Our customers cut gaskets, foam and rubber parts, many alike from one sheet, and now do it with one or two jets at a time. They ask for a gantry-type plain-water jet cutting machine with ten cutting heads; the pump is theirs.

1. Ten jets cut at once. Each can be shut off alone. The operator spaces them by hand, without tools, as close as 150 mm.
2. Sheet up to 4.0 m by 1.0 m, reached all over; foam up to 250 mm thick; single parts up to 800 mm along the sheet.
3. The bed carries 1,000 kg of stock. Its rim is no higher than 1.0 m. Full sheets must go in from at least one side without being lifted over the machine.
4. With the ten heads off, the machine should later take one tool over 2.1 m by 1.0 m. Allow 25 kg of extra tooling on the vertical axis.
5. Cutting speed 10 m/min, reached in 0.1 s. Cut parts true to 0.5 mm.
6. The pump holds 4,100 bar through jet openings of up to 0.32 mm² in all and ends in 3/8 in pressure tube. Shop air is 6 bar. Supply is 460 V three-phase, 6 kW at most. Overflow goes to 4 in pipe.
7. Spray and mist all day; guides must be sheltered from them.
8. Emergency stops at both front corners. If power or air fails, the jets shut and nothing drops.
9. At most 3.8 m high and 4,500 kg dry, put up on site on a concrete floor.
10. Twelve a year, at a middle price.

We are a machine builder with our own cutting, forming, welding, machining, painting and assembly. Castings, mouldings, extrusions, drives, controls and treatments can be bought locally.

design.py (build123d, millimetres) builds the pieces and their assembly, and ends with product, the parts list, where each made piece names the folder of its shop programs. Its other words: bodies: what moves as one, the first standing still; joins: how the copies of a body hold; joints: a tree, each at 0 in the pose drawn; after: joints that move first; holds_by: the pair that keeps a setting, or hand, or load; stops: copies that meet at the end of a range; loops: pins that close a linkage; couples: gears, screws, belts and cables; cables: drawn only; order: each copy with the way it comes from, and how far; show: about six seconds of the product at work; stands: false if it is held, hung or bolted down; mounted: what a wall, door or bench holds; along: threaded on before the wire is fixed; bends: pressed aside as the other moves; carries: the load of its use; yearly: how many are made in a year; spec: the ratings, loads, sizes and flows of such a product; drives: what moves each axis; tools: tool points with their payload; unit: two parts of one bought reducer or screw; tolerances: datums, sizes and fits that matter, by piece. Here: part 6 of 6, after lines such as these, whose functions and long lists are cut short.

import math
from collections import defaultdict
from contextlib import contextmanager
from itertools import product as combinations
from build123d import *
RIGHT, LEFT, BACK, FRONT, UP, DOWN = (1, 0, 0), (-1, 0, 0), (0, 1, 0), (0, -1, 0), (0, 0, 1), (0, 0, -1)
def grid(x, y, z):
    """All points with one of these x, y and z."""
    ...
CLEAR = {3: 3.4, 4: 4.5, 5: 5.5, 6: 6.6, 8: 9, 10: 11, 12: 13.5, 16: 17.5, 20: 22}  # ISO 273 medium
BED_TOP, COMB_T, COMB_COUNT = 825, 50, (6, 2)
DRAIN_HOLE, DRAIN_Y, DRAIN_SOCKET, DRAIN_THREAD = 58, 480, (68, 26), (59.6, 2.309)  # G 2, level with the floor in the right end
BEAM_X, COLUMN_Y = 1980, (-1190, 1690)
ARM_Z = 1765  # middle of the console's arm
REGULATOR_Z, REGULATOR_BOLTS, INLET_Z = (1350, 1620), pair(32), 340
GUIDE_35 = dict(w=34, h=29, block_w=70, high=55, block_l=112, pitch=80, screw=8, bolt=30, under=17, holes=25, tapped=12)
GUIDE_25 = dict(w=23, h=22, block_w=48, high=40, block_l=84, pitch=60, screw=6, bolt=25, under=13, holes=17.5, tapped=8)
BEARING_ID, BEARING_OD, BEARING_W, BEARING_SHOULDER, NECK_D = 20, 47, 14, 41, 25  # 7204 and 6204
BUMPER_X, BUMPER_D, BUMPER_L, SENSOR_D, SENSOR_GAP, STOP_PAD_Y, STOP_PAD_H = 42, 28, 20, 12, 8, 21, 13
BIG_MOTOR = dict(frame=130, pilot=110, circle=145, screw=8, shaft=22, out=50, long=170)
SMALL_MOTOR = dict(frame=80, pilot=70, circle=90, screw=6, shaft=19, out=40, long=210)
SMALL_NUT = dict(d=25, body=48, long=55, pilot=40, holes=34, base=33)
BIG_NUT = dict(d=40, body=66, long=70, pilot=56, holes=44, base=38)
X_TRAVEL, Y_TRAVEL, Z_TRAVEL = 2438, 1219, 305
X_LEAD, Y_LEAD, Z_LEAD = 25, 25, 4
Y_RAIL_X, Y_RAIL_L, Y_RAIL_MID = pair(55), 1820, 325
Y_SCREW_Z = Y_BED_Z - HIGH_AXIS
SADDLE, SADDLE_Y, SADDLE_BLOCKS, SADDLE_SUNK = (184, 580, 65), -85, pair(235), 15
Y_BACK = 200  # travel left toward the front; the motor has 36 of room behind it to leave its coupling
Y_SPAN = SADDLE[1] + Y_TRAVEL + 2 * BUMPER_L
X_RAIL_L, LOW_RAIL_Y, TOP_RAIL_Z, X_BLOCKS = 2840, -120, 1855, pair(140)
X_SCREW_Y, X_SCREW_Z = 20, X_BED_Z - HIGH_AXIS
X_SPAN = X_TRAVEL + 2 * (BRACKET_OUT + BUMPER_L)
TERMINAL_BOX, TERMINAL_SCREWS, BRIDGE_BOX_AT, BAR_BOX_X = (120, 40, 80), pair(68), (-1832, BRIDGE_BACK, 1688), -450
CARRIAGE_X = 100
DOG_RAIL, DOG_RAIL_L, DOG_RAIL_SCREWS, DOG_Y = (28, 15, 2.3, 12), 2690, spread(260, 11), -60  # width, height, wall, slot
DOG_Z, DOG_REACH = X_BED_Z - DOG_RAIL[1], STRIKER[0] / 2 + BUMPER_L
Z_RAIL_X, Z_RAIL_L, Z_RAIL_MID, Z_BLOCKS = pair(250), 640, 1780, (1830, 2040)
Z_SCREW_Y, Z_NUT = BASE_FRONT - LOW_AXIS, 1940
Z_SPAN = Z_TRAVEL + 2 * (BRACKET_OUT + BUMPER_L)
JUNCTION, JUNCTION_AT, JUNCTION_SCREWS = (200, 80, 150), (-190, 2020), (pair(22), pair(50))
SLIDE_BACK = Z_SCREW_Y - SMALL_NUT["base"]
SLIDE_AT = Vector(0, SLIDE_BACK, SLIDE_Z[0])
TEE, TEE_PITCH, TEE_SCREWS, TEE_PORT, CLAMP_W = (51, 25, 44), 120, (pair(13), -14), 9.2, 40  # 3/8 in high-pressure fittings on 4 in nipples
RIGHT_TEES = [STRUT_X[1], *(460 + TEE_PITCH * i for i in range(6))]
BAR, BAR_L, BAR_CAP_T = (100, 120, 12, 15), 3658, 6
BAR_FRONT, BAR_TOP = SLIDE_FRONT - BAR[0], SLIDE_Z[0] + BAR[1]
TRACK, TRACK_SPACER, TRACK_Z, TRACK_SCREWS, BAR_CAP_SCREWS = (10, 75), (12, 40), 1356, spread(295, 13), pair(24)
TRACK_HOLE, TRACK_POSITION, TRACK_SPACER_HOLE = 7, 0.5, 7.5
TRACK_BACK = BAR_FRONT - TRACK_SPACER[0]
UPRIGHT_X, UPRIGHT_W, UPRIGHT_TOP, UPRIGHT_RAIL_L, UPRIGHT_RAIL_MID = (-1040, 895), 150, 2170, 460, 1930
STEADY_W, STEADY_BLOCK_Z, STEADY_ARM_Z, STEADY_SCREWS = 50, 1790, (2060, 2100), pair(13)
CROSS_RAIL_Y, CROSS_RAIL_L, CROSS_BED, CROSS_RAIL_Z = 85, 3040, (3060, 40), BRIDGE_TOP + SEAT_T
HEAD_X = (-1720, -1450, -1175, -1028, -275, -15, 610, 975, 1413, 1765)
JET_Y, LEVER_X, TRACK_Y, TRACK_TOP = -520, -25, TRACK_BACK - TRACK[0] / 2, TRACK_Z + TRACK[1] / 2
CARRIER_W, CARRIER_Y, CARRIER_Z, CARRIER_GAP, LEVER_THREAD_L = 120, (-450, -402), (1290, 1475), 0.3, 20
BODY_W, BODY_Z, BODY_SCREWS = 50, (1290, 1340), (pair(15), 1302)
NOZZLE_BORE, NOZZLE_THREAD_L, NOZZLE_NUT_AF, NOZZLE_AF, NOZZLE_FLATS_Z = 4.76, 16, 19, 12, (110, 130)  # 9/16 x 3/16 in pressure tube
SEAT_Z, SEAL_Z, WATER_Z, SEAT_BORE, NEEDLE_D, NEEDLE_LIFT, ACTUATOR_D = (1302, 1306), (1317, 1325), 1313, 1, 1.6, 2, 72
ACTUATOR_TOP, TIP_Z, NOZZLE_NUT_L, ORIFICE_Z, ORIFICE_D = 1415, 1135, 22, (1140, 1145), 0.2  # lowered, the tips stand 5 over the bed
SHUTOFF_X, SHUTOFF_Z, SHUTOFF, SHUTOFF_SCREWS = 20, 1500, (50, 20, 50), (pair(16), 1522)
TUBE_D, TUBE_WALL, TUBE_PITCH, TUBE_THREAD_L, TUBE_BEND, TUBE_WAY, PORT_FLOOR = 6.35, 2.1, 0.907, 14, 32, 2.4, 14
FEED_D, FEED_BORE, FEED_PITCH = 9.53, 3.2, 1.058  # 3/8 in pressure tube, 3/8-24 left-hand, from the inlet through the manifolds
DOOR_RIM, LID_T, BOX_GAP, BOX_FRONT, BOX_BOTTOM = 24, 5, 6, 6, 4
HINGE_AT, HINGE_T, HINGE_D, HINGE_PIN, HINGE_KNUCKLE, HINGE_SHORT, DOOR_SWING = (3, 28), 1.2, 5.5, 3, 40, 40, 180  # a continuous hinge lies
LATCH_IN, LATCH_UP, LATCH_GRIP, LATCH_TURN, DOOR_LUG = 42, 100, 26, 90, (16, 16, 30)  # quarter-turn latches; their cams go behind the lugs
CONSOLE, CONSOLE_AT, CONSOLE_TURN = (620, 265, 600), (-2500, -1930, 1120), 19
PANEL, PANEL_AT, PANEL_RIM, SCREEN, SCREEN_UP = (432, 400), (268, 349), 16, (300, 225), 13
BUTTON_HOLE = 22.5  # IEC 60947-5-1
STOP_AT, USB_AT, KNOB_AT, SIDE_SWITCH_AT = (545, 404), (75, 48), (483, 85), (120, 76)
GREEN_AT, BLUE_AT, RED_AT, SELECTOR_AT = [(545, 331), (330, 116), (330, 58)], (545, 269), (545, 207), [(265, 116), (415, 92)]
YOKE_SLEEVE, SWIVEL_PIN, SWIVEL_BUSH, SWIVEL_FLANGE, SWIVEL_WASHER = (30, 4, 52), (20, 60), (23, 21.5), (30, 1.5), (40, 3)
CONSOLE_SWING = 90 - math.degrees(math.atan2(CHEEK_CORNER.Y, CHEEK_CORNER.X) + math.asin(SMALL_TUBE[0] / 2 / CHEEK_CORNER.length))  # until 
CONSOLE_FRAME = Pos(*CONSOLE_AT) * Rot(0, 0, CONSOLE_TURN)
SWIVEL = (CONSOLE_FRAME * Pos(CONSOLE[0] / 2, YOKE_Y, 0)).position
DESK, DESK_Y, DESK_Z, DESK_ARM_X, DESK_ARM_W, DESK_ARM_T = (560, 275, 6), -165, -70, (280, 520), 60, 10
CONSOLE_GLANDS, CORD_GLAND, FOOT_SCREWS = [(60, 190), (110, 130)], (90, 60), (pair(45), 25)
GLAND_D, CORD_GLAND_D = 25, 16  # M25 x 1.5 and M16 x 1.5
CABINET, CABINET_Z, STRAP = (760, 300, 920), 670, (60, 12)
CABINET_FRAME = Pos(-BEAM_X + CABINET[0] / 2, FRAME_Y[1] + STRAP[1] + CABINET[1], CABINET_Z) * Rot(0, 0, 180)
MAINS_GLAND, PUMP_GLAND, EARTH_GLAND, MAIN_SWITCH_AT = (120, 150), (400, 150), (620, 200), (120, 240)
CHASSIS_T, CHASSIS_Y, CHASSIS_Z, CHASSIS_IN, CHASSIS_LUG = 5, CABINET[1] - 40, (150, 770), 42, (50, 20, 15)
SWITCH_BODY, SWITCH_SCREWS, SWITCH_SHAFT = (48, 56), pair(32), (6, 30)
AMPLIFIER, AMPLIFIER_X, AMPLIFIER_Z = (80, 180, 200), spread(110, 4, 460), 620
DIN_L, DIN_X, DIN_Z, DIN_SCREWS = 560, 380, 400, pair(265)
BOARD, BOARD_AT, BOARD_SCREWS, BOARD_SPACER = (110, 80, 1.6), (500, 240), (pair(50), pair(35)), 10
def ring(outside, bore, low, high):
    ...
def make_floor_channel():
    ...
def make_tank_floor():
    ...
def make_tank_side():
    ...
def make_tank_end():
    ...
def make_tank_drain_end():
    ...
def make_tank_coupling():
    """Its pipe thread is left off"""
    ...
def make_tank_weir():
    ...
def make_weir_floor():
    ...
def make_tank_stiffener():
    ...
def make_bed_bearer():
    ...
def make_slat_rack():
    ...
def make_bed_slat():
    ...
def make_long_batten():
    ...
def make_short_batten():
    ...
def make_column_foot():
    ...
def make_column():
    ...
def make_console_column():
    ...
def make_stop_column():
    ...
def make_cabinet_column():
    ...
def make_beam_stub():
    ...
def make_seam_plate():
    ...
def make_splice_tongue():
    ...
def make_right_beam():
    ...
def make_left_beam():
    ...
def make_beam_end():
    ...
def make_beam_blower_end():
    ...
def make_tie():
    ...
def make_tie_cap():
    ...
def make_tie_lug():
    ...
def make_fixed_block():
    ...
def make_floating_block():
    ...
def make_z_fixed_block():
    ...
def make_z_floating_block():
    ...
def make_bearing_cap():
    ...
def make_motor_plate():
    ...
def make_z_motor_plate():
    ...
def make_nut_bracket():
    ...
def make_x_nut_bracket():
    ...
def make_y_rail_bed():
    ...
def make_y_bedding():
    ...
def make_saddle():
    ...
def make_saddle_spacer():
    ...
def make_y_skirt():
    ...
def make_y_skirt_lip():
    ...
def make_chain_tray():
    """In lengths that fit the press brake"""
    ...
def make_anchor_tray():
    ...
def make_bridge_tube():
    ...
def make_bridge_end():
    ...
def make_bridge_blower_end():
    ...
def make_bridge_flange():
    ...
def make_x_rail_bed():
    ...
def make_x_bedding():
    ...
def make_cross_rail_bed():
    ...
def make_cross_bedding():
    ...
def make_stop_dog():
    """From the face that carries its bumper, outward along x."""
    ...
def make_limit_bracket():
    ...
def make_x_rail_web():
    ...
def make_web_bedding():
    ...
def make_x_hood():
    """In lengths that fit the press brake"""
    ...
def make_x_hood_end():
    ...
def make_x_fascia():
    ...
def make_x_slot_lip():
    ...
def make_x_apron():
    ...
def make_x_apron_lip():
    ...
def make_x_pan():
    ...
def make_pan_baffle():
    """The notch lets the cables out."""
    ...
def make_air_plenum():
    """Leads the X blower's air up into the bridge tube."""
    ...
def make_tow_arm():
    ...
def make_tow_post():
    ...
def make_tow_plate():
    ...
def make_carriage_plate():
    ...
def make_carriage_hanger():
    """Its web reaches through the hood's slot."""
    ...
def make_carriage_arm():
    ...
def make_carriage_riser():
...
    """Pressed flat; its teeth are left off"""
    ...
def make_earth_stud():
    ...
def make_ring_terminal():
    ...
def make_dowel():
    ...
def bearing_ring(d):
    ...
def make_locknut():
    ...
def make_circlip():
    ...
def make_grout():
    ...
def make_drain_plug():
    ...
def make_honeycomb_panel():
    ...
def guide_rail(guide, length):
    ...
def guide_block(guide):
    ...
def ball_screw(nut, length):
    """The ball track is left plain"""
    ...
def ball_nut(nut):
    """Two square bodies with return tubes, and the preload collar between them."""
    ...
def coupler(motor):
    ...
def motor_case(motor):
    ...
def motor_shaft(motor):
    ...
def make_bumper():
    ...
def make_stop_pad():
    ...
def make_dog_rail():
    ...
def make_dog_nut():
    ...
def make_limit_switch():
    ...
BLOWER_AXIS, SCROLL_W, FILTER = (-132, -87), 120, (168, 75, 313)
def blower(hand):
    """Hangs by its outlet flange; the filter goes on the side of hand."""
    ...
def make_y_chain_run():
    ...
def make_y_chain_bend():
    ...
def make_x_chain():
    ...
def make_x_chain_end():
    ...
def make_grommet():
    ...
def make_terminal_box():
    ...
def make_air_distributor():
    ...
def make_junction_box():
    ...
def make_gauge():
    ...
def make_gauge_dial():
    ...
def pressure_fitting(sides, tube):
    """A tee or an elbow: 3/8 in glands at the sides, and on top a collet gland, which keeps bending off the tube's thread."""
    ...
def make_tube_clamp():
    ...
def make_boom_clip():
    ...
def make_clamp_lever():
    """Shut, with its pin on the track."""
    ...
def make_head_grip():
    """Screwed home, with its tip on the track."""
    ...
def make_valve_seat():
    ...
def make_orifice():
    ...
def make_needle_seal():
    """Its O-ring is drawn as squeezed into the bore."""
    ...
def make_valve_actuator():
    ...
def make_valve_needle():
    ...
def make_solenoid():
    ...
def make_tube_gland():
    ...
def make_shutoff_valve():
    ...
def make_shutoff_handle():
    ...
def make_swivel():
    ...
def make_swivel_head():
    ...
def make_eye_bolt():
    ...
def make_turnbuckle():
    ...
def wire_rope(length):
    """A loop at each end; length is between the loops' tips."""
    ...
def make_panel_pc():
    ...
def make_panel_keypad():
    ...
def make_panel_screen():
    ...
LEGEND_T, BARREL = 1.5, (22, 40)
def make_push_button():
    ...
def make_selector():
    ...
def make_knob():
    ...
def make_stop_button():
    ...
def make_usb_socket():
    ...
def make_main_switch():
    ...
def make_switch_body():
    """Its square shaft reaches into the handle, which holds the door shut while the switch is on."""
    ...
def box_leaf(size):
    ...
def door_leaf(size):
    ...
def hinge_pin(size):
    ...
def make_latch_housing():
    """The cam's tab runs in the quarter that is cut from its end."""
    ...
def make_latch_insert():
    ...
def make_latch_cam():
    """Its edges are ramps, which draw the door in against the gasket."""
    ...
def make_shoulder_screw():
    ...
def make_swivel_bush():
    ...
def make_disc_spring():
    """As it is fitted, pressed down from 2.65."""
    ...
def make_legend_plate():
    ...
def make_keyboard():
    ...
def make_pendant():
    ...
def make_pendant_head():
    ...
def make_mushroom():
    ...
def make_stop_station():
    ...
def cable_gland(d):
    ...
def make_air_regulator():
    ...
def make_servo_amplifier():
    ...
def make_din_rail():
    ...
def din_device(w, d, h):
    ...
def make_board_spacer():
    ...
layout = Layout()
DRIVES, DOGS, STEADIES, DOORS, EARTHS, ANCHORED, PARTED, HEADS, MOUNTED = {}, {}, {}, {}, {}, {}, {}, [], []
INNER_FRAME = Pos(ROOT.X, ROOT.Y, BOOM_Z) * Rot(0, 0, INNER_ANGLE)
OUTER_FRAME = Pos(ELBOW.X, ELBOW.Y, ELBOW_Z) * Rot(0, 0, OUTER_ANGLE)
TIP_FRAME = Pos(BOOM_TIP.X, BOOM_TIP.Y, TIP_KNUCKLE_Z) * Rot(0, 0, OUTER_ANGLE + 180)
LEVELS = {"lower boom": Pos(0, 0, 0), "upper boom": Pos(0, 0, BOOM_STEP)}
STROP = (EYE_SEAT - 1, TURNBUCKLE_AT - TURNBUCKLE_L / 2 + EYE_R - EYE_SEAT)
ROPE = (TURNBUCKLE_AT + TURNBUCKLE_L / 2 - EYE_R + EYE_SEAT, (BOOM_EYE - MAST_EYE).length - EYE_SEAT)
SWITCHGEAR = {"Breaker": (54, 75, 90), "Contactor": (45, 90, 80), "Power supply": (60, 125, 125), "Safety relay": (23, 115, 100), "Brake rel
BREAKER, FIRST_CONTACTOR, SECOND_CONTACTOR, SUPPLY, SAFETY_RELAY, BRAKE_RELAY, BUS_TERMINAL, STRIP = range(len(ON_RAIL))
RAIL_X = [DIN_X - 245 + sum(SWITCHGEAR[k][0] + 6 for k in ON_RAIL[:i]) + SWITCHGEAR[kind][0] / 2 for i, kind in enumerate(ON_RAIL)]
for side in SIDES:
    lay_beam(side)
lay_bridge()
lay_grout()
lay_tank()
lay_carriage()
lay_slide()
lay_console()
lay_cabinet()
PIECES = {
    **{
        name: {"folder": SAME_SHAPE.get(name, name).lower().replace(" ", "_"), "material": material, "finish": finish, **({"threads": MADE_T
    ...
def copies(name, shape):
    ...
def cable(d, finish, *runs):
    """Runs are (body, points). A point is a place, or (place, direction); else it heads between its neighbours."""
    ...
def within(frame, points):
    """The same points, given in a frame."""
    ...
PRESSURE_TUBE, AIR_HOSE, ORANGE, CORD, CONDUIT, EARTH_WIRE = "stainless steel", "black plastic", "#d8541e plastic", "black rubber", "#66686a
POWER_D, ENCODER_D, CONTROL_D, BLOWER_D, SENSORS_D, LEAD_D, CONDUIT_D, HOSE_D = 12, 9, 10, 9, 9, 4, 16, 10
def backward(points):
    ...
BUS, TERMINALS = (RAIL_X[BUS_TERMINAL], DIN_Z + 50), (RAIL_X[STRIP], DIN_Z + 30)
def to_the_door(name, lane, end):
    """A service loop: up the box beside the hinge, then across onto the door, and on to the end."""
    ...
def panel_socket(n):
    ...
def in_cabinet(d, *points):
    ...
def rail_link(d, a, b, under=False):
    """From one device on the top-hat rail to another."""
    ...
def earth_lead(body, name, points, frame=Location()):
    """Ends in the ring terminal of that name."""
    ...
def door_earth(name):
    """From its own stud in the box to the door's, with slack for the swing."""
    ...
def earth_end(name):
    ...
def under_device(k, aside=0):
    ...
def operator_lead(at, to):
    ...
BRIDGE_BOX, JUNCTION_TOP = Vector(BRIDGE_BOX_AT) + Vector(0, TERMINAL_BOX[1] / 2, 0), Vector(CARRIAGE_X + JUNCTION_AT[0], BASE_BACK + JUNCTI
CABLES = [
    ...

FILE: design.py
    cable(3, CORD, ("console door", within(CONSOLE_FRAME, [((USB_AT[0], -9, USB_AT[1]), FRONT), (USB_AT[0] + 25, -70, 20)])), ("console", within(CONSOLE_FRAME, [((430, -60, DESK_Z + 9), RIGHT), ((390, DESK_Y + 65, DESK_Z + 12), FRONT)]))),
    *(operator_lead(at, PANEL_AT[0] + 170 - 10 * i) for i, at in enumerate((STOP_AT, *GREEN_AT, BLUE_AT, RED_AT, *SELECTOR_AT, KNOB_AT, USB_AT))),
    cable(3, CORD, ("console", within(CONSOLE_FRAME, [((BOX_GAP + BARREL[1], *SIDE_SWITCH_AT), RIGHT)])), *to_the_door("Console", 30, panel_socket(3))),
    # Cabinet
    in_cabinet(CONDUIT_D, ((MAINS_GLAND[0], -450, 8 - CABINET_Z), BACK), ((MAINS_GLAND[0], -50, 8 - CABINET_Z), BACK), ((*MAINS_GLAND, -350), UP), ((*MAINS_GLAND, 30), UP), ((MAIN_SWITCH_AT[0], 232, MAIN_SWITCH_AT[1] - SWITCH_BODY[0] / 2), UP)),
    in_cabinet(CONTROL_D, ((MAIN_SWITCH_AT[0], 232, MAIN_SWITCH_AT[1] + SWITCH_BODY[0] / 2), UP), (under_device(BREAKER, -20)[0], UP)),
    rail_link(8, BREAKER, FIRST_CONTACTOR, under=True),
    rail_link(8, FIRST_CONTACTOR, SECOND_CONTACTOR),
    rail_link(5, BREAKER, SUPPLY),
    rail_link(6, BREAKER, STRIP, under=True),
    *(rail_link(LEAD_D, k, SAFETY_RELAY, under=True) for k in (FIRST_CONTACTOR, SECOND_CONTACTOR)),
    *(rail_link(LEAD_D, a, b) for a, b in ((SUPPLY, SAFETY_RELAY), (SAFETY_RELAY, BRAKE_RELAY), (SAFETY_RELAY, BUS_TERMINAL), (BUS_TERMINAL, STRIP), (SUPPLY, STRIP))),
    *(rail_link(LEAD_D, k, STRIP, under=True) for k in (SAFETY_RELAY, BRAKE_RELAY)),
    in_cabinet(5, ((RAIL_X[BRAKE_RELAY], 205, DIN_Z + 40), UP), ((RAIL_X[BRAKE_RELAY] + AMPLIFIER_X[3]) / 2, 200, DIN_Z + 100), ((AMPLIFIER_X[3] - 25, 200, AMPLIFIER_Z - AMPLIFIER[2] / 2), UP)),
    *(in_cabinet(3, ((RAIL_X[SAFETY_RELAY], 165 + 10 * i, DIN_Z + 50), UP), ((RAIL_X[SAFETY_RELAY] + x + 20) / 2, 180, DIN_Z + 90), ((x + 20, 185, AMPLIFIER_Z - AMPLIFIER[2] / 2), UP)) for i, x in enumerate(AMPLIFIER_X)),
    in_cabinet(6, under_device(SAFETY_RELAY), ((*PUMP_GLAND, 60), DOWN), ((*PUMP_GLAND, -450), DOWN), ((PUMP_GLAND[0], -50, 3 - CABINET_Z), FRONT), ((PUMP_GLAND[0], -450, 3 - CABINET_Z), FRONT)),
    *(in_cabinet(8, ((RAIL_X[SECOND_CONTACTOR], CHASSIS_Y - 90, DIN_Z + 5 * i), FRONT), ((RAIL_X[SECOND_CONTACTOR] + x) / 2, 95, DIN_Z + 30 + 10 * i), ((x, 110, AMPLIFIER_Z - AMPLIFIER[2] / 2), UP)) for i, x in enumerate(AMPLIFIER_X)),
    *(in_cabinet(LEAD_D, ((BUS[0] - 30 + 20 * i, 210, BUS[1]), UP), ((BUS[0] - 30 + 20 * i + x) / 2, 170, DIN_Z + 85), ((x, 150, AMPLIFIER_Z - AMPLIFIER[2] / 2), UP)) for i, x in enumerate(AMPLIFIER_X)),
    *(in_cabinet(d, under_device(k), ((RAIL_X[k] + BOARD_AT[0] + x) / 2, 205, BOARD_AT[1] + 65), ((BOARD_AT[0] + x, CHASSIS_Y - 22, BOARD_AT[1] + z), BACK)) for d, k, x, z in ((LEAD_D, SAFETY_RELAY, -46, 12), (7, BUS_TERMINAL, 0, 30), (7, STRIP, 0, -30))),
    # Earth
    cable(LEAD_D, EARTH_WIRE, ("frame", within(CABINET_FRAME, [under_device(STRIP, 12), (560, 190, 160), ((300, 195, 120), LEFT), ((MAIN_SWITCH_AT[0] + 16, 232, MAIN_SWITCH_AT[1] - SWITCH_BODY[0] / 2), UP)]))),
    earth_lead("frame", "Cabinet shell", [under_device(STRIP, 24), (560, 150, 130), ((300, 80, 100), LEFT), (45, 62, 170)], CABINET_FRAME),
    earth_lead("frame", "frame", [*within(CABINET_FRAME, [under_device(STRIP, 36), ((*EARTH_GLAND, 60), DOWN), ((*EARTH_GLAND, -80), DOWN)]), (-2160, 1700, 260), (-2075, 1572, 140), (-2015, 1578, 125)]),
    earth_lead("frame", "tank", [*backward(earth_end("frame")), (-BEAM_X, 1530, 100), ((-BEAM_X, 1330, 2), FRONT), ((-BEAM_X, 900, 2), FRONT)]),
    earth_lead("console", "Console shell", [((*CONSOLE_GLANDS[0], 30), UP), (40, 120, 150), (22, 75, 225)], CONSOLE_FRAME),
    *(door_earth(name) for name in DOORS),
    earth_lead("bridge", "bridge", [(BRIDGE_BOX + Vector(TERMINAL_BOX[0] / 2, -8, 27), RIGHT)]),
    earth_lead("carriage", "carriage", [(JUNCTION_TOP + Vector(-JUNCTION[0] / 2, 15, -105), LEFT), (-222, -158, 2015)]),
    # Air comes from the shop's main
    *(cable(HOSE_D, AIR_HOSE, ("frame", [((-2110 - 14 * i, 2500, 5), FRONT), ((-2110 - 14 * i, 2150, 5), FRONT), ((-2110 - 14 * i, 1765, 350), UP), ((-2105 - 14 * i, 1765, z - 70), UP), ((-2089, COLUMN_Y[1] + 24, z + 5), FRONT)])) for i, z in enumerate(REGULATOR_Z)),
]


if __name__ == "__main__":
    assembly = Compound(
        children=[
            *copies("Tank floor", make_tank_floor()),  # Tank floor
            *copies("Floor channel", make_floor_channel()),  # Floor channel
            *copies("Tank drain end", make_tank_drain_end()),  # Tank drain end
            *copies("Tank end", make_tank_end()),  # Tank end
            *copies("Tank side", make_tank_side()),  # Tank side
            *copies("Tank coupling", make_tank_coupling()),  # Tank coupling
            *copies("Tank weir", make_tank_weir()),  # Tank weir
            *copies("Weir floor", make_weir_floor()),  # Weir floor
            *copies("Drain socket", ring(DRAIN_SOCKET[0], DRAIN_THREAD[0], 0, DRAIN_SOCKET[1])),  # Drain socket
            *copies("Drain plug", make_drain_plug()),  # Drain plug
            *copies("Earth stud", make_earth_stud()),  # Earth stud
            *copies("Lock washer", make_lock_washer()),  # Lock washer
            *copies("Ring terminal", make_ring_terminal()),  # Ring terminal
            *copies("Nylon nut M6", make_nylon_nut(6)),  # Nylon nut M6
            *copies("Tank stiffener", make_tank_stiffener()),  # Tank stiffener
            *copies("Bed bearer", make_bed_bearer()),  # Bed bearer
            *copies("Slat rack", make_slat_rack()),  # Slat rack
            *copies("Bed slat", make_bed_slat()),  # Bed slat
            *copies("Honeycomb panel", make_honeycomb_panel()),  # Honeycomb panel
            *copies("Anchor M20x90", make_anchor(20, 90)),  # Anchor M20x90
            *copies("Column foot", make_column_foot()),  # Column foot
            *copies("Console column", make_console_column()),  # Console column
            *copies("Nut M12", make_nut(12)),  # Nut M12
            *copies("Hex bolt M12x60", make_hex_bolt(12, 60)),  # Hex bolt M12x60
            *copies("Long batten", make_long_batten()),  # Long batten
            *copies("Short batten", make_short_batten()),  # Short batten
            *copies("Grout", make_grout()),  # Grout
            *copies("Nut M20", make_nut(20)),  # Nut M20
            *copies("Cabinet column", make_cabinet_column()),  # Cabinet column
            *copies("Stop column", make_stop_column()),  # Stop column
            *copies("Column", make_column()),  # Column
            *copies("Left beam", make_left_beam()),  # Left beam
            *copies("Beam blower end", make_beam_blower_end()),  # Beam blower end
            *copies("Beam end", make_beam_end()),  # Beam end
            *copies("Y rail bed", make_y_rail_bed()),  # Y rail bed
            *copies("Beam stub", make_beam_stub()),  # Beam stub
            *copies("Seam plate", make_seam_plate()),  # Seam plate
            *copies("Splice tongue", make_splice_tongue()),  # Splice tongue
            *copies("Y bedding", make_y_bedding()),  # Y bedding
            *copies("Y rail", guide_rail(GUIDE_35, Y_RAIL_L)),  # Y rail
            *copies("Cap screw M8x30", make_cap_screw(8, 30)),  # Cap screw M8x30
            *copies("Y block", guide_block(GUIDE_35)),  # Y block
            *copies("Dowel", make_dowel()),  # Dowel
            *copies("Y ball screw", ball_screw(SMALL_NUT, Y_SPAN)),  # Y ball screw
            *copies("Y ball nut", ball_nut(SMALL_NUT)),  # Y ball nut
            *copies("Nut bracket", make_nut_bracket()),  # Nut bracket
            *copies("Cap screw M8x25", make_cap_screw(8, 25)),  # Cap screw M8x25
            *copies("Fixed block", make_fixed_block()),  # Fixed block
            *copies("Thrust bearing outer ring", bearing_ring(BEARING_OD)),  # Thrust bearing outer ring
            *copies("Thrust bearing inner ring", bearing_ring(BEARING_ID)),  # Thrust bearing inner ring
            *copies("Bearing cap", make_bearing_cap()),  # Bearing cap
            *copies("Cap screw M6x20", make_cap_screw(6, 20)),  # Cap screw M6x20
            *copies("Limit switch", make_limit_switch()),  # Limit switch
            *copies("Sensor nut", make_thin_nut(SENSOR_D)),  # Sensor nut
            *copies("Stop pad", make_stop_pad()),  # Stop pad
            *copies("Bumper", make_bumper()),  # Bumper
            *copies("Locknut", make_locknut()),  # Locknut
            *copies("Coupler", coupler(BIG_MOTOR)),  # Coupler
            *copies("Motor plate", make_motor_plate()),  # Motor plate
            *copies("Servo motor", motor_case(BIG_MOTOR)),  # Servo motor
            *copies("Servo shaft", motor_shaft(BIG_MOTOR)),  # Servo shaft
            *copies("Radial bearing outer ring", bearing_ring(BEARING_OD)),  # Radial bearing outer ring
            *copies("Radial bearing inner ring", bearing_ring(BEARING_ID)),  # Radial bearing inner ring
            *copies("Circlip", make_circlip()),  # Circlip
            *copies("Floating block", make_floating_block()),  # Floating block
            *copies("Cap screw M10x30", make_cap_screw(10, 30)),  # Cap screw M10x30
            *copies("Saddle", make_saddle()),  # Saddle
            *copies("Cap screw M8x60", make_cap_screw(8, 60)),  # Cap screw M8x60
            *copies("Y skirt", make_y_skirt()),  # Y skirt
            *copies("Button screw M5x10", make_button_screw(5, 10)),  # Button screw M5x10
            *copies("Y skirt lip", make_y_skirt_lip()),  # Y skirt lip
            *copies("Y blower", blower(-1)),  # Y blower
            *copies("Cap screw M6x12", make_cap_screw(6, 12)),  # Cap screw M6x12
            *copies("Blower filter", ring(FILTER[0], 110, *FILTER[1:])),  # Blower filter
            *copies("Filter cap", ring(FILTER[0] + 2, CLEAR[8], FILTER[2], FILTER[2] + 2)),  # Filter cap
            *copies("Cap screw M8x16", make_cap_screw(8, 16)),  # Cap screw M8x16
            *copies("Chain tray", make_chain_tray()),  # Chain tray
            *copies("Button screw M6x12", make_button_screw(6, 12)),  # Button screw M6x12
            *copies("Anchor tray", make_anchor_tray()),  # Anchor tray
            *copies("Hex bolt M12x30", make_hex_bolt(12, 30)),  # Hex bolt M12x30
            *copies("Right beam", make_right_beam()),  # Right beam
            *copies("Tie", make_tie()),  # Tie
            *copies("Tie cap", make_tie_cap()),  # Tie cap
            *copies("Tie lug", make_tie_lug()),  # Tie lug
            *copies("Hex bolt M10x30", make_hex_bolt(10, 30)),  # Hex bolt M10x30
            *copies("Mast foot", make_mast_foot()),  # Mast foot
            *copies("Mast", make_mast()),  # Mast
            *copies("Mast shelf", make_mast_shelf()),  # Mast shelf
            *copies("Mast cap", make_mast_cap()),  # Mast cap
            *copies("Mast boss", make_stay_boss()),  # Mast boss
            *copies("Bridge tube", make_bridge_tube()),  # Bridge tube
            *copies("Bridge blower end", make_bridge_blower_end()),  # Bridge blower end
            *copies("Bridge end", make_bridge_end()),  # Bridge end
            *copies("X rail bed", make_x_rail_bed()),  # X rail bed
            *copies("X rail web", make_x_rail_web()),  # X rail web
            *copies("Cross rail bed", make_cross_rail_bed()),  # Cross rail bed
            *copies("Bridge flange", make_bridge_flange()),  # Bridge flange
            *copies("Tow arm", make_tow_arm()),  # Tow arm
            *copies("Tow post", make_tow_post()),  # Tow post
            *copies("Tow plate", make_tow_plate()),  # Tow plate
            *copies("X bedding", make_x_bedding()),  # X bedding
            *copies("Web bedding", make_web_bedding()),  # Web bedding
            *copies("Cross bedding", make_cross_bedding()),  # Cross bedding
            *copies("X rail", guide_rail(GUIDE_35, X_RAIL_L)),  # X rail
            *copies("X block", guide_block(GUIDE_35)),  # X block
            *copies("Cross rail", guide_rail(GUIDE_25, CROSS_RAIL_L)),  # Cross rail
            *copies("Cross block", guide_block(GUIDE_25)),  # Cross block
            *copies("Dog rail", make_dog_rail()),  # Dog rail
            *copies("Cap screw M6x16", make_cap_screw(6, 16)),  # Cap screw M6x16
            *copies("Dog nut", make_dog_nut()),  # Dog nut
            *copies("Stop dog", make_stop_dog()),  # Stop dog
            *copies("Cap screw M8x65", make_cap_screw(8, 65)),  # Cap screw M8x65
            *copies("X ball screw", ball_screw(BIG_NUT, X_SPAN)),  # X ball screw
            *copies("X ball nut", ball_nut(BIG_NUT)),  # X ball nut
            *copies("X nut bracket", make_x_nut_bracket()),  # X nut bracket
            *copies("Limit bracket", make_limit_bracket()),  # Limit bracket
            *copies("Carriage hanger", make_carriage_hanger()),  # Carriage hanger
            *copies("Cap screw M8x20", make_cap_screw(8, 20)),  # Cap screw M8x20
            *copies("Carriage riser", make_carriage_riser()),  # Carriage riser
            *copies("Carriage arm", make_carriage_arm()),  # Carriage arm
            *copies("Striker", make_striker()),  # Striker
            *copies("Cap screw M8x70", make_cap_screw(8, 70)),  # Cap screw M8x70
            *copies("X fascia", make_x_fascia()),  # X fascia
            *copies("X hood", make_x_hood()),  # X hood
            *copies("X slot lip", make_x_slot_lip()),  # X slot lip
            *copies("X hood end", make_x_hood_end()),  # X hood end
            *copies("X apron", make_x_apron()),  # X apron
            *copies("X apron lip", make_x_apron_lip()),  # X apron lip
            *copies("Pan baffle", make_pan_baffle()),  # Pan baffle
            *copies("X pan", make_x_pan()),  # X pan
            *copies("Air plenum", make_air_plenum()),  # Air plenum
            *copies("Cap screw M6x35", make_cap_screw(6, 35)),  # Cap screw M6x35
            *copies("X blower", blower(1)),  # X blower
            *copies("Cap screw M6x10", make_cap_screw(6, 10)),  # Cap screw M6x10
            *copies("Grommet", make_grommet()),  # Grommet
            *copies("Terminal box", make_terminal_box()),  # Terminal box
            *copies("Saddle spacer", make_saddle_spacer()),  # Saddle spacer
            *copies("Cap screw M16x110", make_cap_screw(16, 110)),  # Cap screw M16x110
            *copies("Y chain run", make_y_chain_run()),  # Y chain run
            *copies("Y chain bend", make_y_chain_bend()),  # Y chain bend
            *copies("Button screw M6x10", make_button_screw(6, 10)),  # Button screw M6x10
            *copies("X chain", make_x_chain()),  # X chain
            *copies("X chain end", make_x_chain_end()),  # X chain end
            *copies("Button screw M6x16", make_button_screw(6, 16)),  # Button screw M6x16
            *copies("Carriage plate", make_carriage_plate()),  # Carriage plate
            *copies("Cap screw M8x35", make_cap_screw(8, 35)),  # Cap screw M8x35
            *copies("Junction box", make_junction_box()),  # Junction box
            *copies("Cap screw M6x30", make_cap_screw(6, 30)),  # Cap screw M6x30
            *copies("Chain bracket", make_chain_bracket()),  # Chain bracket
            *copies("Post", make_post()),  # Post
            *copies("Post foot", make_post_foot()),  # Post foot
            *copies("Post cap", make_post_cap()),  # Post cap
            *copies("Post arm", make_post_arm()),  # Post arm
            *copies("Post arm cap", make_post_arm_cap()),  # Post arm cap
            *copies("Pin pad", make_pin_pad()),  # Pin pad
            *copies("Gauge plate", make_gauge_plate()),  # Gauge plate
            *copies("Gauge", make_gauge()),  # Gauge
            *copies("Gauge dial", make_gauge_dial()),  # Gauge dial
            *copies("Z rail", guide_rail(GUIDE_25, Z_RAIL_L)),  # Z rail
            *copies("Cap screw M6x25", make_cap_screw(6, 25)),  # Cap screw M6x25
            *copies("Z block", guide_block(GUIDE_25)),  # Z block
            *copies("Z ball screw", ball_screw(SMALL_NUT, Z_SPAN)),  # Z ball screw
            *copies("Z ball nut", ball_nut(SMALL_NUT)),  # Z ball nut
            *copies("Z fixed block", make_z_fixed_block()),  # Z fixed block
            *copies("Z coupler", coupler(SMALL_MOTOR)),  # Z coupler
            *copies("Z motor plate", make_z_motor_plate()),  # Z motor plate
            *copies("Z servo motor", motor_case(SMALL_MOTOR)),  # Z servo motor
            *copies("Z servo shaft", motor_shaft(SMALL_MOTOR)),  # Z servo shaft
            *copies("Z floating block", make_z_floating_block()),  # Z floating block
            *copies("Cap screw M10x35", make_cap_screw(10, 35)),  # Cap screw M10x35
            *copies("Slide runner", make_slide_runner()),  # Slide runner
            *copies("Slide plate", make_slide_plate()),  # Slide plate
            *copies("Cap screw M6x55", make_cap_screw(6, 55)),  # Cap screw M6x55

            *copies("Slide cheek", make_slide_cheek()),  # Slide cheek
            *copies("Steady front leg", make_steady_front_leg()),  # Steady front leg
            *copies("Upright", make_upright()),  # Upright
            *copies("Steady rail", guide_rail(GUIDE_25, UPRIGHT_RAIL_L)),  # Steady rail
            *copies("Steady block", guide_block(GUIDE_25)),  # Steady block
            *copies("Cap screw M6x50", make_cap_screw(6, 50)),  # Cap screw M6x50
            *copies("Steady rear leg", make_steady_rear_leg()),  # Steady rear leg
            *copies("Steady shoe", make_steady_shoe()),  # Steady shoe
            *copies("Steady arm", make_steady_arm()),  # Steady arm
            *copies("Washer M8", make_washer(8)),  # Washer M8
            *copies("Spreader bar", make_spreader_bar()),  # Spreader bar
            *copies("Track spacer", make_track_spacer()),  # Track spacer
            *copies("Head track", make_head_track()),  # Head track
            *copies("Countersunk screw M6x35", make_countersunk_screw(6, 35)),  # Countersunk screw M6x35
            *copies("Air distributor", make_air_distributor()),  # Air distributor
            *copies("Cap screw M5x40", make_cap_screw(5, 40)),  # Cap screw M5x40
            *copies("Guard post", make_guard_post()),  # Guard post
            *copies("Z guard", make_z_guard()),  # Z guard
            *copies("Cap screw M8x130", make_cap_screw(8, 130)),  # Cap screw M8x130
            *copies("Feed strut", make_feed_strut()),  # Feed strut
            *copies("Manifold bar", make_manifold_bar()),  # Manifold bar
            *copies("Pressure elbow", pressure_fitting((1,), TUBE_D)),  # Pressure elbow
            *copies("Nipple", ring(FEED_D, FEED_BORE, 0, TEE_PITCH - 2 * TEE_PORT)),  # Nipple
            *copies("Pressure tee", pressure_fitting((-1, 1), TUBE_D)),  # Pressure tee
            *copies("Feed elbow", pressure_fitting((1,), FEED_D)),  # Feed elbow
            *copies("Long nipple", ring(FEED_D, FEED_BORE, 0, RIGHT_TEES[1] - RIGHT_TEES[0] - 2 * TEE_PORT)),  # Long nipple
            *copies("Tube clamp", make_tube_clamp()),  # Tube clamp
            *copies("Valve body", make_valve_body()),  # Valve body
            *copies("Needle seal", make_needle_seal()),  # Needle seal
            *copies("Valve actuator", make_valve_actuator()),  # Valve actuator
            *copies("Valve needle", make_valve_needle()),  # Valve needle
            *copies("Solenoid", make_solenoid()),  # Solenoid
            *copies("Valve seat", make_valve_seat()),  # Valve seat
            *copies("Nozzle tube", make_nozzle_tube()),  # Nozzle tube
            *copies("Orifice", make_orifice()),  # Orifice
            *copies("Nozzle nut", make_nozzle_nut()),  # Nozzle nut
            *copies("Tube gland", make_tube_gland()),  # Tube gland
            *copies("Head carrier", make_head_carrier()),  # Head carrier
            *copies("Cap screw M6x60", make_cap_screw(6, 60)),  # Cap screw M6x60
            *copies("Shutoff stand", make_shutoff_stand()),  # Shutoff stand
            *copies("Cap screw M6x70", make_cap_screw(6, 70)),  # Cap screw M6x70
            *copies("Shutoff valve", make_shutoff_valve()),  # Shutoff valve
            *copies("Shutoff handle", make_shutoff_handle()),  # Shutoff handle
            *copies("Cap screw M5x30", make_cap_screw(5, 30)),  # Cap screw M5x30
            *copies("Jumper tube", make_jumper_tube()),  # Jumper tube
            *copies("Clamp lever", make_clamp_lever()),  # Clamp lever
            *copies("Head grip", make_head_grip()),  # Head grip
            *copies("Bar cap", make_bar_cap()),  # Bar cap
            *copies("Cap screw M5x16", make_cap_screw(5, 16)),  # Cap screw M5x16
            *copies("Boom strut", make_boom_strut()),  # Boom strut
            *copies("Inner boom", make_inner_boom()),  # Inner boom
            *copies("Knuckle", make_knuckle()),  # Knuckle
            *copies("Elbow pad", make_pin_pad()),  # Elbow pad
            *copies("Stay boss", make_stay_boss()),  # Stay boss
            *copies("Eye bolt", make_eye_bolt()),  # Eye bolt
            *copies("Pivot bush", make_pivot_bush()),  # Pivot bush
            *copies("Pivot pin", make_pivot_pin()),  # Pivot pin
            *copies("Swivel", make_swivel()),  # Swivel
            *copies("Swivel head", make_swivel_head()),  # Swivel head
            *copies("Thin nut M16", make_thin_nut(16)),  # Thin nut M16
            *copies("Outer boom", make_outer_boom()),  # Outer boom
            *copies("Turnbuckle", make_turnbuckle()),  # Turnbuckle
            *copies("Stay strop", wire_rope(STROP[1] - STROP[0])),  # Stay strop
            *copies("Stay rope", wire_rope(ROPE[1] - ROPE[0])),  # Stay rope
            *copies("Boom clip", make_boom_clip()),  # Boom clip
            *copies("Button screw M5x25", make_button_screw(5, 25)),  # Button screw M5x25
            *copies("Console arm plate", make_console_arm_plate()),  # Console arm plate
            *copies("Console arm root", make_console_arm_root()),  # Console arm root
            *copies("Console arm", make_console_arm()),  # Console arm
            *copies("Console pad", make_pin_pad()),  # Console pad
            *copies("Cap screw M10x25", make_cap_screw(10, 25)),  # Cap screw M10x25
            *copies("Console shell", make_console_shell()),  # Console shell
            *copies("Console top", make_console_top()),  # Console top
            *copies("Console bottom", make_console_bottom()),  # Console bottom
            *copies("Console hinge leaf", box_leaf(CONSOLE)),  # Console hinge leaf
            *copies("Door lug", make_door_lug()),  # Door lug
            *copies("Pendant hook", make_pendant_hook()),  # Pendant hook
            *copies("Yoke tube", make_yoke_tube()),  # Yoke tube
            *copies("Yoke sleeve", make_yoke_sleeve()),  # Yoke sleeve
            *copies("Yoke cheek", make_yoke_cheek()),  # Yoke cheek
            *copies("Swivel bush", make_swivel_bush()),  # Swivel bush
            *copies("Cord gland", cable_gland(CORD_GLAND_D)),  # Cord gland
            *copies("Cable gland", cable_gland(GLAND_D)),  # Cable gland
            *copies("Legend plate", make_legend_plate()),  # Legend plate
            *copies("Selector", make_selector()),  # Selector
            *copies("Panel nut", ring(30, BARREL[0], -6, 0)),  # Panel nut
            *copies("Desk post", make_desk_post()),  # Desk post
            *copies("Desk arm", make_desk_arm()),  # Desk arm
            *copies("Cap screw M8x100", make_cap_screw(8, 100)),  # Cap screw M8x100
            *copies("Nylon nut M8", make_nylon_nut(8)),  # Nylon nut M8
            *copies("Console door", make_console_door()),  # Console door
            *copies("Console door leaf", door_leaf(CONSOLE)),  # Console door leaf
            *copies("Console hinge pin", hinge_pin(CONSOLE)),  # Console hinge pin
            *copies("Latch housing", make_latch_housing()),  # Latch housing
            *copies("Latch insert", make_latch_insert()),  # Latch insert
            *copies("Latch cam", make_latch_cam()),  # Latch cam
            *copies("Console gasket", make_console_gasket()),  # Console gasket
            *copies("Panel PC", make_panel_pc()),  # Panel PC
            *copies("Panel keypad", make_panel_keypad()),  # Panel keypad
            *copies("Panel screen", make_panel_screen()),  # Panel screen
            *copies("Cap screw M5x8", make_cap_screw(5, 8)),  # Cap screw M5x8
            *copies("Stop plate", ring(56, BUTTON_HOLE, 0, LEGEND_T)),  # Stop plate
            *copies("Stop button", make_stop_button()),  # Stop button
            *copies("Green button", make_push_button()),  # Green button
            *copies("Blue button", make_push_button()),  # Blue button
            *copies("Red button", make_push_button()),  # Red button
            *copies("Feed knob", make_knob()),  # Feed knob
            *copies("USB socket", make_usb_socket()),  # USB socket
            *copies("Button screw M5x8", make_button_screw(5, 8)),  # Button screw M5x8
            *copies("Desk", make_desk()),  # Desk
            *copies("Button screw M5x16", make_button_screw(5, 16)),  # Button screw M5x16
            *copies("Friction washer", ring(SWIVEL_WASHER[0], SWIVEL_PIN[0] + 0.2, 0, SWIVEL_WASHER[1])),  # Friction washer
            *copies("Disc spring", make_disc_spring()),  # Disc spring
            *copies("Shoulder screw", make_shoulder_screw()),  # Shoulder screw
            *copies("Keyboard", make_keyboard()),  # Keyboard
            *copies("Pendant", make_pendant()),  # Pendant
            *copies("Pendant head", make_pendant_head()),  # Pendant head
            *copies("Pendant stop", make_mushroom()),  # Pendant stop
            *copies("Stop station", make_stop_station()),  # Stop station
            *copies("Station stop", make_mushroom()),  # Station stop
            *copies("Cap screw M5x12", make_cap_screw(5, 12)),  # Cap screw M5x12
            *copies("Cabinet shell", make_cabinet_shell()),  # Cabinet shell
            *copies("Cabinet top", make_cabinet_top()),  # Cabinet top
            *copies("Cabinet bottom", make_cabinet_bottom()),  # Cabinet bottom
            *copies("Cabinet strap", make_cabinet_strap()),  # Cabinet strap
            *copies("Cabinet hinge leaf", box_leaf(CABINET)),  # Cabinet hinge leaf
            *copies("Chassis lug", make_chassis_lug()),  # Chassis lug
            *copies("Shared gland", cable_gland(GLAND_D)),  # Shared gland
            *copies("Cabinet chassis", make_cabinet_chassis()),  # Cabinet chassis
            *copies("Servo amplifier", make_servo_amplifier()),  # Servo amplifier
            *copies("Top-hat rail", make_din_rail()),  # Top-hat rail
            *copies("Breaker", din_device(*SWITCHGEAR["Breaker"])),  # Breaker
            *copies("Contactor", din_device(*SWITCHGEAR["Contactor"])),  # Contactor
            *copies("Power supply", din_device(*SWITCHGEAR["Power supply"])),  # Power supply
            *copies("Safety relay", din_device(*SWITCHGEAR["Safety relay"])),  # Safety relay
            *copies("Brake relay", din_device(*SWITCHGEAR["Brake relay"])),  # Brake relay
            *copies("Bus terminal", din_device(*SWITCHGEAR["Bus terminal"])),  # Bus terminal
            *copies("Terminal strip", din_device(*SWITCHGEAR["Terminal strip"])),  # Terminal strip
            *copies("Board spacer", make_board_spacer()),  # Board spacer
            *copies("Valve board", make_valve_board()),  # Valve board
            *copies("Cap screw M3x6", make_cap_screw(3, 6)),  # Cap screw M3x6
            *copies("Cabinet door", make_cabinet_door()),  # Cabinet door
            *copies("Cabinet door leaf", door_leaf(CABINET)),  # Cabinet door leaf
            *copies("Cabinet hinge pin", hinge_pin(CABINET)),  # Cabinet hinge pin
            *copies("Cabinet gasket", make_cabinet_gasket()),  # Cabinet gasket
            *copies("Main switch", make_main_switch()),  # Main switch
            *copies("Switch body", make_switch_body()),  # Switch body
            *copies("Air regulator", make_air_regulator()),  # Air regulator
            *copies("Inlet tee", pressure_fitting((-1, 1), FEED_D)),  # Inlet tee
        ]
    )


def head_room(n):
    """How far a head slides each way before it meets its neighbour or the bar's cap."""
    stops = [-BAR_L / 2 - CARRIER_W / 2, *HEAD_X, BAR_L / 2 + CARRIER_W / 2]
    return [stops[n] + CARRIER_W - HEAD_X[n], stops[n + 2] - CARRIER_W - HEAD_X[n]]


def thrust(newton_metres, lead, motors=1):
    return round(motors * 0.9 * 2 * math.pi * newton_metres / lead * 1000, -1)


# X is the bare carriage's whole travel, with both dogs slid out; with the long bar on, the dogs stand as drawn and end X at BAR_STROKE
RANGES = {"X": [-X_TRAVEL / 2 - CARRIAGE_X, X_TRAVEL / 2 - CARRIAGE_X], "Y": [-Y_BACK, Y_TRAVEL - Y_BACK], "Z": [-Z_TRAVEL, 0]}
SCREWS = {"y left": ("Y", "frame", BACK, Y_LEAD), "y right": ("Y", "frame", BACK, Y_LEAD), "x": ("X", "bridge", RIGHT, X_LEAD), "z": ("Z", "carriage", UP, Z_LEAD)}
NEIGHBOURS = ["Bar cap-1", *(head["carrier"] for head in HEADS), "Bar cap-2"]
SWING = [-CONSOLE_SWING - CONSOLE_TURN, CONSOLE_SWING - CONSOLE_TURN]
LATCHES = [(name, latch) for name, door in DOORS.items() for latch in door["latches"]]
STROKE, DEPTH = 450, -300
TRACK_ROWS = {"Head track": grid(TRACK_SCREWS, TRACK[0] / 2, 0), "Spreader bar": [Vector(p) - SLIDE_AT for p in grid(TRACK_SCREWS, BAR_FRONT + BAR[2] / 2, TRACK_Z)]}

product = {
    "name": "High-rail waterjet gantry with ten cutting heads",
    "yearly": 12,
    "pieces": PIECES,
    "bodies": {"frame": layout.bodies["frame"], **layout.bodies},
    "joins": layout.joins,
    "tolerances": {name: {"features": [{"at": list(p), "position": TRACK_POSITION} for p in row]} for name, row in TRACK_ROWS.items()},
    "joints": [
        {"name": "Y", "type": "slide", "on": "frame", "moves": "bridge", "at": [0, SADDLE_Y, Y_SCREW_Z], "axis": BACK, "range": RANGES["Y"]},
        {"name": "X", "type": "slide", "on": "bridge", "moves": "carriage", "at": [CARRIAGE_X, X_SCREW_Y, X_SCREW_Z], "axis": RIGHT, "range": RANGES["X"], "after": {f"{side} dog": dog["room"] for side, dog in DOGS.items()}},
        {"name": "Z", "type": "slide", "on": "carriage", "moves": "slide", "at": [CARRIAGE_X, Z_SCREW_Y, Z_NUT], "axis": UP, "range": RANGES["Z"]},
        *({"name": f"{name} screw", "type": "hinge", "on": base, "moves": f"{name} screw", "at": DRIVES[name]["frame"].position, "axis": way} for name, (_, base, way, _) in SCREWS.items()),
        *(
            {"name": f"{side} dog", "type": "slide", "on": "bridge", "moves": f"{side} dog", "at": [dog["x"], DOG_Y, DOG_Z], "axis": way, "range": [0, dog["room"]], "holds_by": [dog["nut"], "Dog rail-1"]}
            for (side, dog), way in zip(DOGS.items(), (LEFT, RIGHT))
        ),
        *({"name": f"{side} steady", "type": "slide", "on": "slide", "moves": f"{side} steady", "at": [x, SLIDE_BACK, STEADY_BLOCK_Z], "axis": UP, "range": [0, Z_TRAVEL]} for side, x in STEADIES.items()),
        *(
            {"name": f"head {n + 1}", "type": "slide", "on": "slide", "moves": f"head {n + 1}", "at": [CARRIAGE_X + x, TRACK_BACK, TRACK_Z], "axis": RIGHT, "range": head_room(n), "holds_by": [HEADS[n]["lever"], "Head track-1"]}
            for n, x in enumerate(HEAD_X)
        ),
        *({"name": f"needle {n + 1}", "type": "slide", "on": f"head {n + 1}", "moves": f"needle {n + 1}", "at": [CARRIAGE_X + x, JET_Y, BODY_Z[1]], "axis": UP, "range": [0, NEEDLE_LIFT]} for n, x in enumerate(HEAD_X)),
        {"name": "boom root", "type": "hinge", "on": "frame", "moves": "inner boom", "at": INNER_FRAME.position, "axis": UP},
        *({"name": name, "type": "hinge", "on": "inner boom", "moves": name, "at": (level * OUTER_FRAME).position, "axis": UP} for name, level in LEVELS.items()),
        {"name": "console", "type": "hinge", "on": "frame", "moves": "console", "at": [SWIVEL.X, SWIVEL.Y, ARM_Z], "axis": UP, "range": SWING, "holds_by": ["Friction washer-1", "Swivel bush-2"]},
        *(
            {"name": f"{name.lower()} door", "type": "hinge", "on": door["on"], "moves": f"{name.lower()} door", "at": (door["frame"] * Pos(*HINGE_AT, door["size"][2] / 2)).position, "axis": DOWN, "range": [0, DOOR_SWING], "after": {latch["name"]: LATCH_TURN for latch in door["latches"]}, "holds_by": "hand"}
            for name, door in DOORS.items()
        ),
        *(
            {"name": latch["name"], "type": "hinge", "on": f"{name.lower()} door", "moves": latch["name"], "at": latch["frame"].position, "axis": -latch["frame"].z_axis.direction, "range": [0, LATCH_TURN], "holds_by": [latch["cam"], latch["lug"]]}
            for name, latch in LATCHES
        ),
    ],
    "loops": [
        *({"between": [name, "carriage"], "at": (level * TIP_FRAME).position, "axis": UP} for name, level in LEVELS.items()),
        *({"between": ["bridge", f"{side} steady"], "type": "slot", "at": [x, CROSS_RAIL_Y, CROSS_RAIL_Z + GUIDE_25["h"] / 2], "axis": BACK, "along": RIGHT} for side, x in STEADIES.items()),
    ],
    "couples": [
        {"follows": f"{name} screw", "drive": axis, "ratio": -360 / lead, "between": [DRIVES[name]["screw"], DRIVES[name]["nut"]], "unit": True} for name, (axis, _, _, lead) in SCREWS.items()
    ],
    "bends": [[lip, other] for lip, others in PARTED.items() for other in others],
    "stops": [
        *(
            {"joint": axis, "at": RANGES[axis][end != (axis == "X")], "between": [DRIVES[name]["brackets"][end], DRIVES[name]["bumpers"][1 - end]]}
            for name, (axis, *_) in SCREWS.items()
            for end in (0, 1)
        ),
        *({"joint": f"head {n + 1}", "at": head_room(n)[end], "between": [head["carrier"], NEIGHBOURS[n + 2 * end]]} for n, head in enumerate(HEADS) for end in (0, 1)),
        *({"joint": f"needle {n + 1}", "at": at, "between": [head["by"][1], other]} for n, head in enumerate(HEADS) for at, other in ((0, head["seat"]), (NEEDLE_LIFT, head["by"][0]))),
        *({"joint": f"{side} dog", "at": 0, "between": [dog["nut"], dog["mark"]]} for side, dog in DOGS.items()),
        *({"joint": f"{side} dog", "at": dog["room"], "between": [dog["dog"], housing]} for (side, dog), housing in zip(DOGS.items(), DRIVES["x"]["housings"])),
        *({"joint": "console", "at": at, "between": [f"Yoke cheek-{n + 1}", "Console arm-1"]} for n, at in enumerate(SWING)),
        *({"joint": f"{name.lower()} door", "at": DOOR_SWING, "between": [f"{name} door-1", f"{name} shell-1"]} for name in DOORS),
        *({"joint": latch["name"], "at": at, "between": [latch["cam"], latch["housing"]]} for _, latch in LATCHES for at in (0, LATCH_TURN)),
    ],
    "drives": [
        {"joint": "Y", "by": DRIVES["y left"]["by"], "rated": thrust(7.2, Y_LEAD, 2), "peak": thrust(21.5, Y_LEAD, 2), "speed": 200},  # two motors, one under each beam, are rated as one drive
        {"joint": "X", "by": DRIVES["x"]["by"], "rated": thrust(7.2, X_LEAD), "peak": thrust(21.5, X_LEAD), "speed": 200},
        {"joint": "Z", "by": DRIVES["z"]["by"], "rated": thrust(3.2, Z_LEAD), "peak": thrust(8.8, Z_LEAD), "speed": 50, "brake": True},
        # The spring shuts the needle against the water and the seal's drag; 6 bar on the piston lifts it, helped by the water on its cone
        *({"joint": f"needle {n + 1}", "by": head["by"], "rated": 1450, "peak": 1450, "speed": 40} for n, head in enumerate(HEADS)),
    ],
    "tools": [{"on": "Nozzle nut-1", "at": [CARRIAGE_X + min(HEAD_X, key=abs), JET_Y, TIP_Z], "payload_kg": 25}],
    "cables": CABLES,
    "order": layout.steps,
    "show": [
        {"move": {"X": -STROKE, "Y": -100}, "seconds": 0.8},
        {"move": {"Z": DEPTH}, "seconds": 0.8},
        {"move": {f"needle {n + 1}": NEEDLE_LIFT for n in range(len(HEAD_X))}, "seconds": 0.2},
        {"move": {"X": STROKE - 150}, "seconds": 1},
        {"move": {"Y": 850}, "seconds": 1.2},
        {"move": {"X": -STROKE}, "seconds": 1},
        {"move": {"Y": -100}, "seconds": 1.2},
        {"move": {f"needle {n + 1}": 0 for n in range(len(HEAD_X))}, "seconds": 0.2},
        {"move": {"X": 0, "Y": 0, "Z": 0}, "seconds": 1},
    ],
    "stands": False,
    "mounted": MOUNTED,
    "carries": [{"on": [f"Honeycomb panel-{n + 1}" for n in range(COMB_COUNT[0] * COMB_COUNT[1])], "newtons": 10000}],
    "spec": {
        "grams": 4000000,
        "volts": 460,
        "watts": 6000,
        "flows": [
            {
                "of": "water",
                "bar": 4100,
                "in": [CARRIAGE_X + HEAD_X[0] + SHUTOFF_X, JET_Y, SHUTOFF_Z],
                "out": [CARRIAGE_X + HEAD_X[0], JET_Y, ORIFICE_Z[1] + NOZZLE_THREAD_L],
                "open": {"needle 1": NEEDLE_LIFT},
                "shut": {"needle 1": 0},
                "bore": 1,
            }
        ],
    },
}
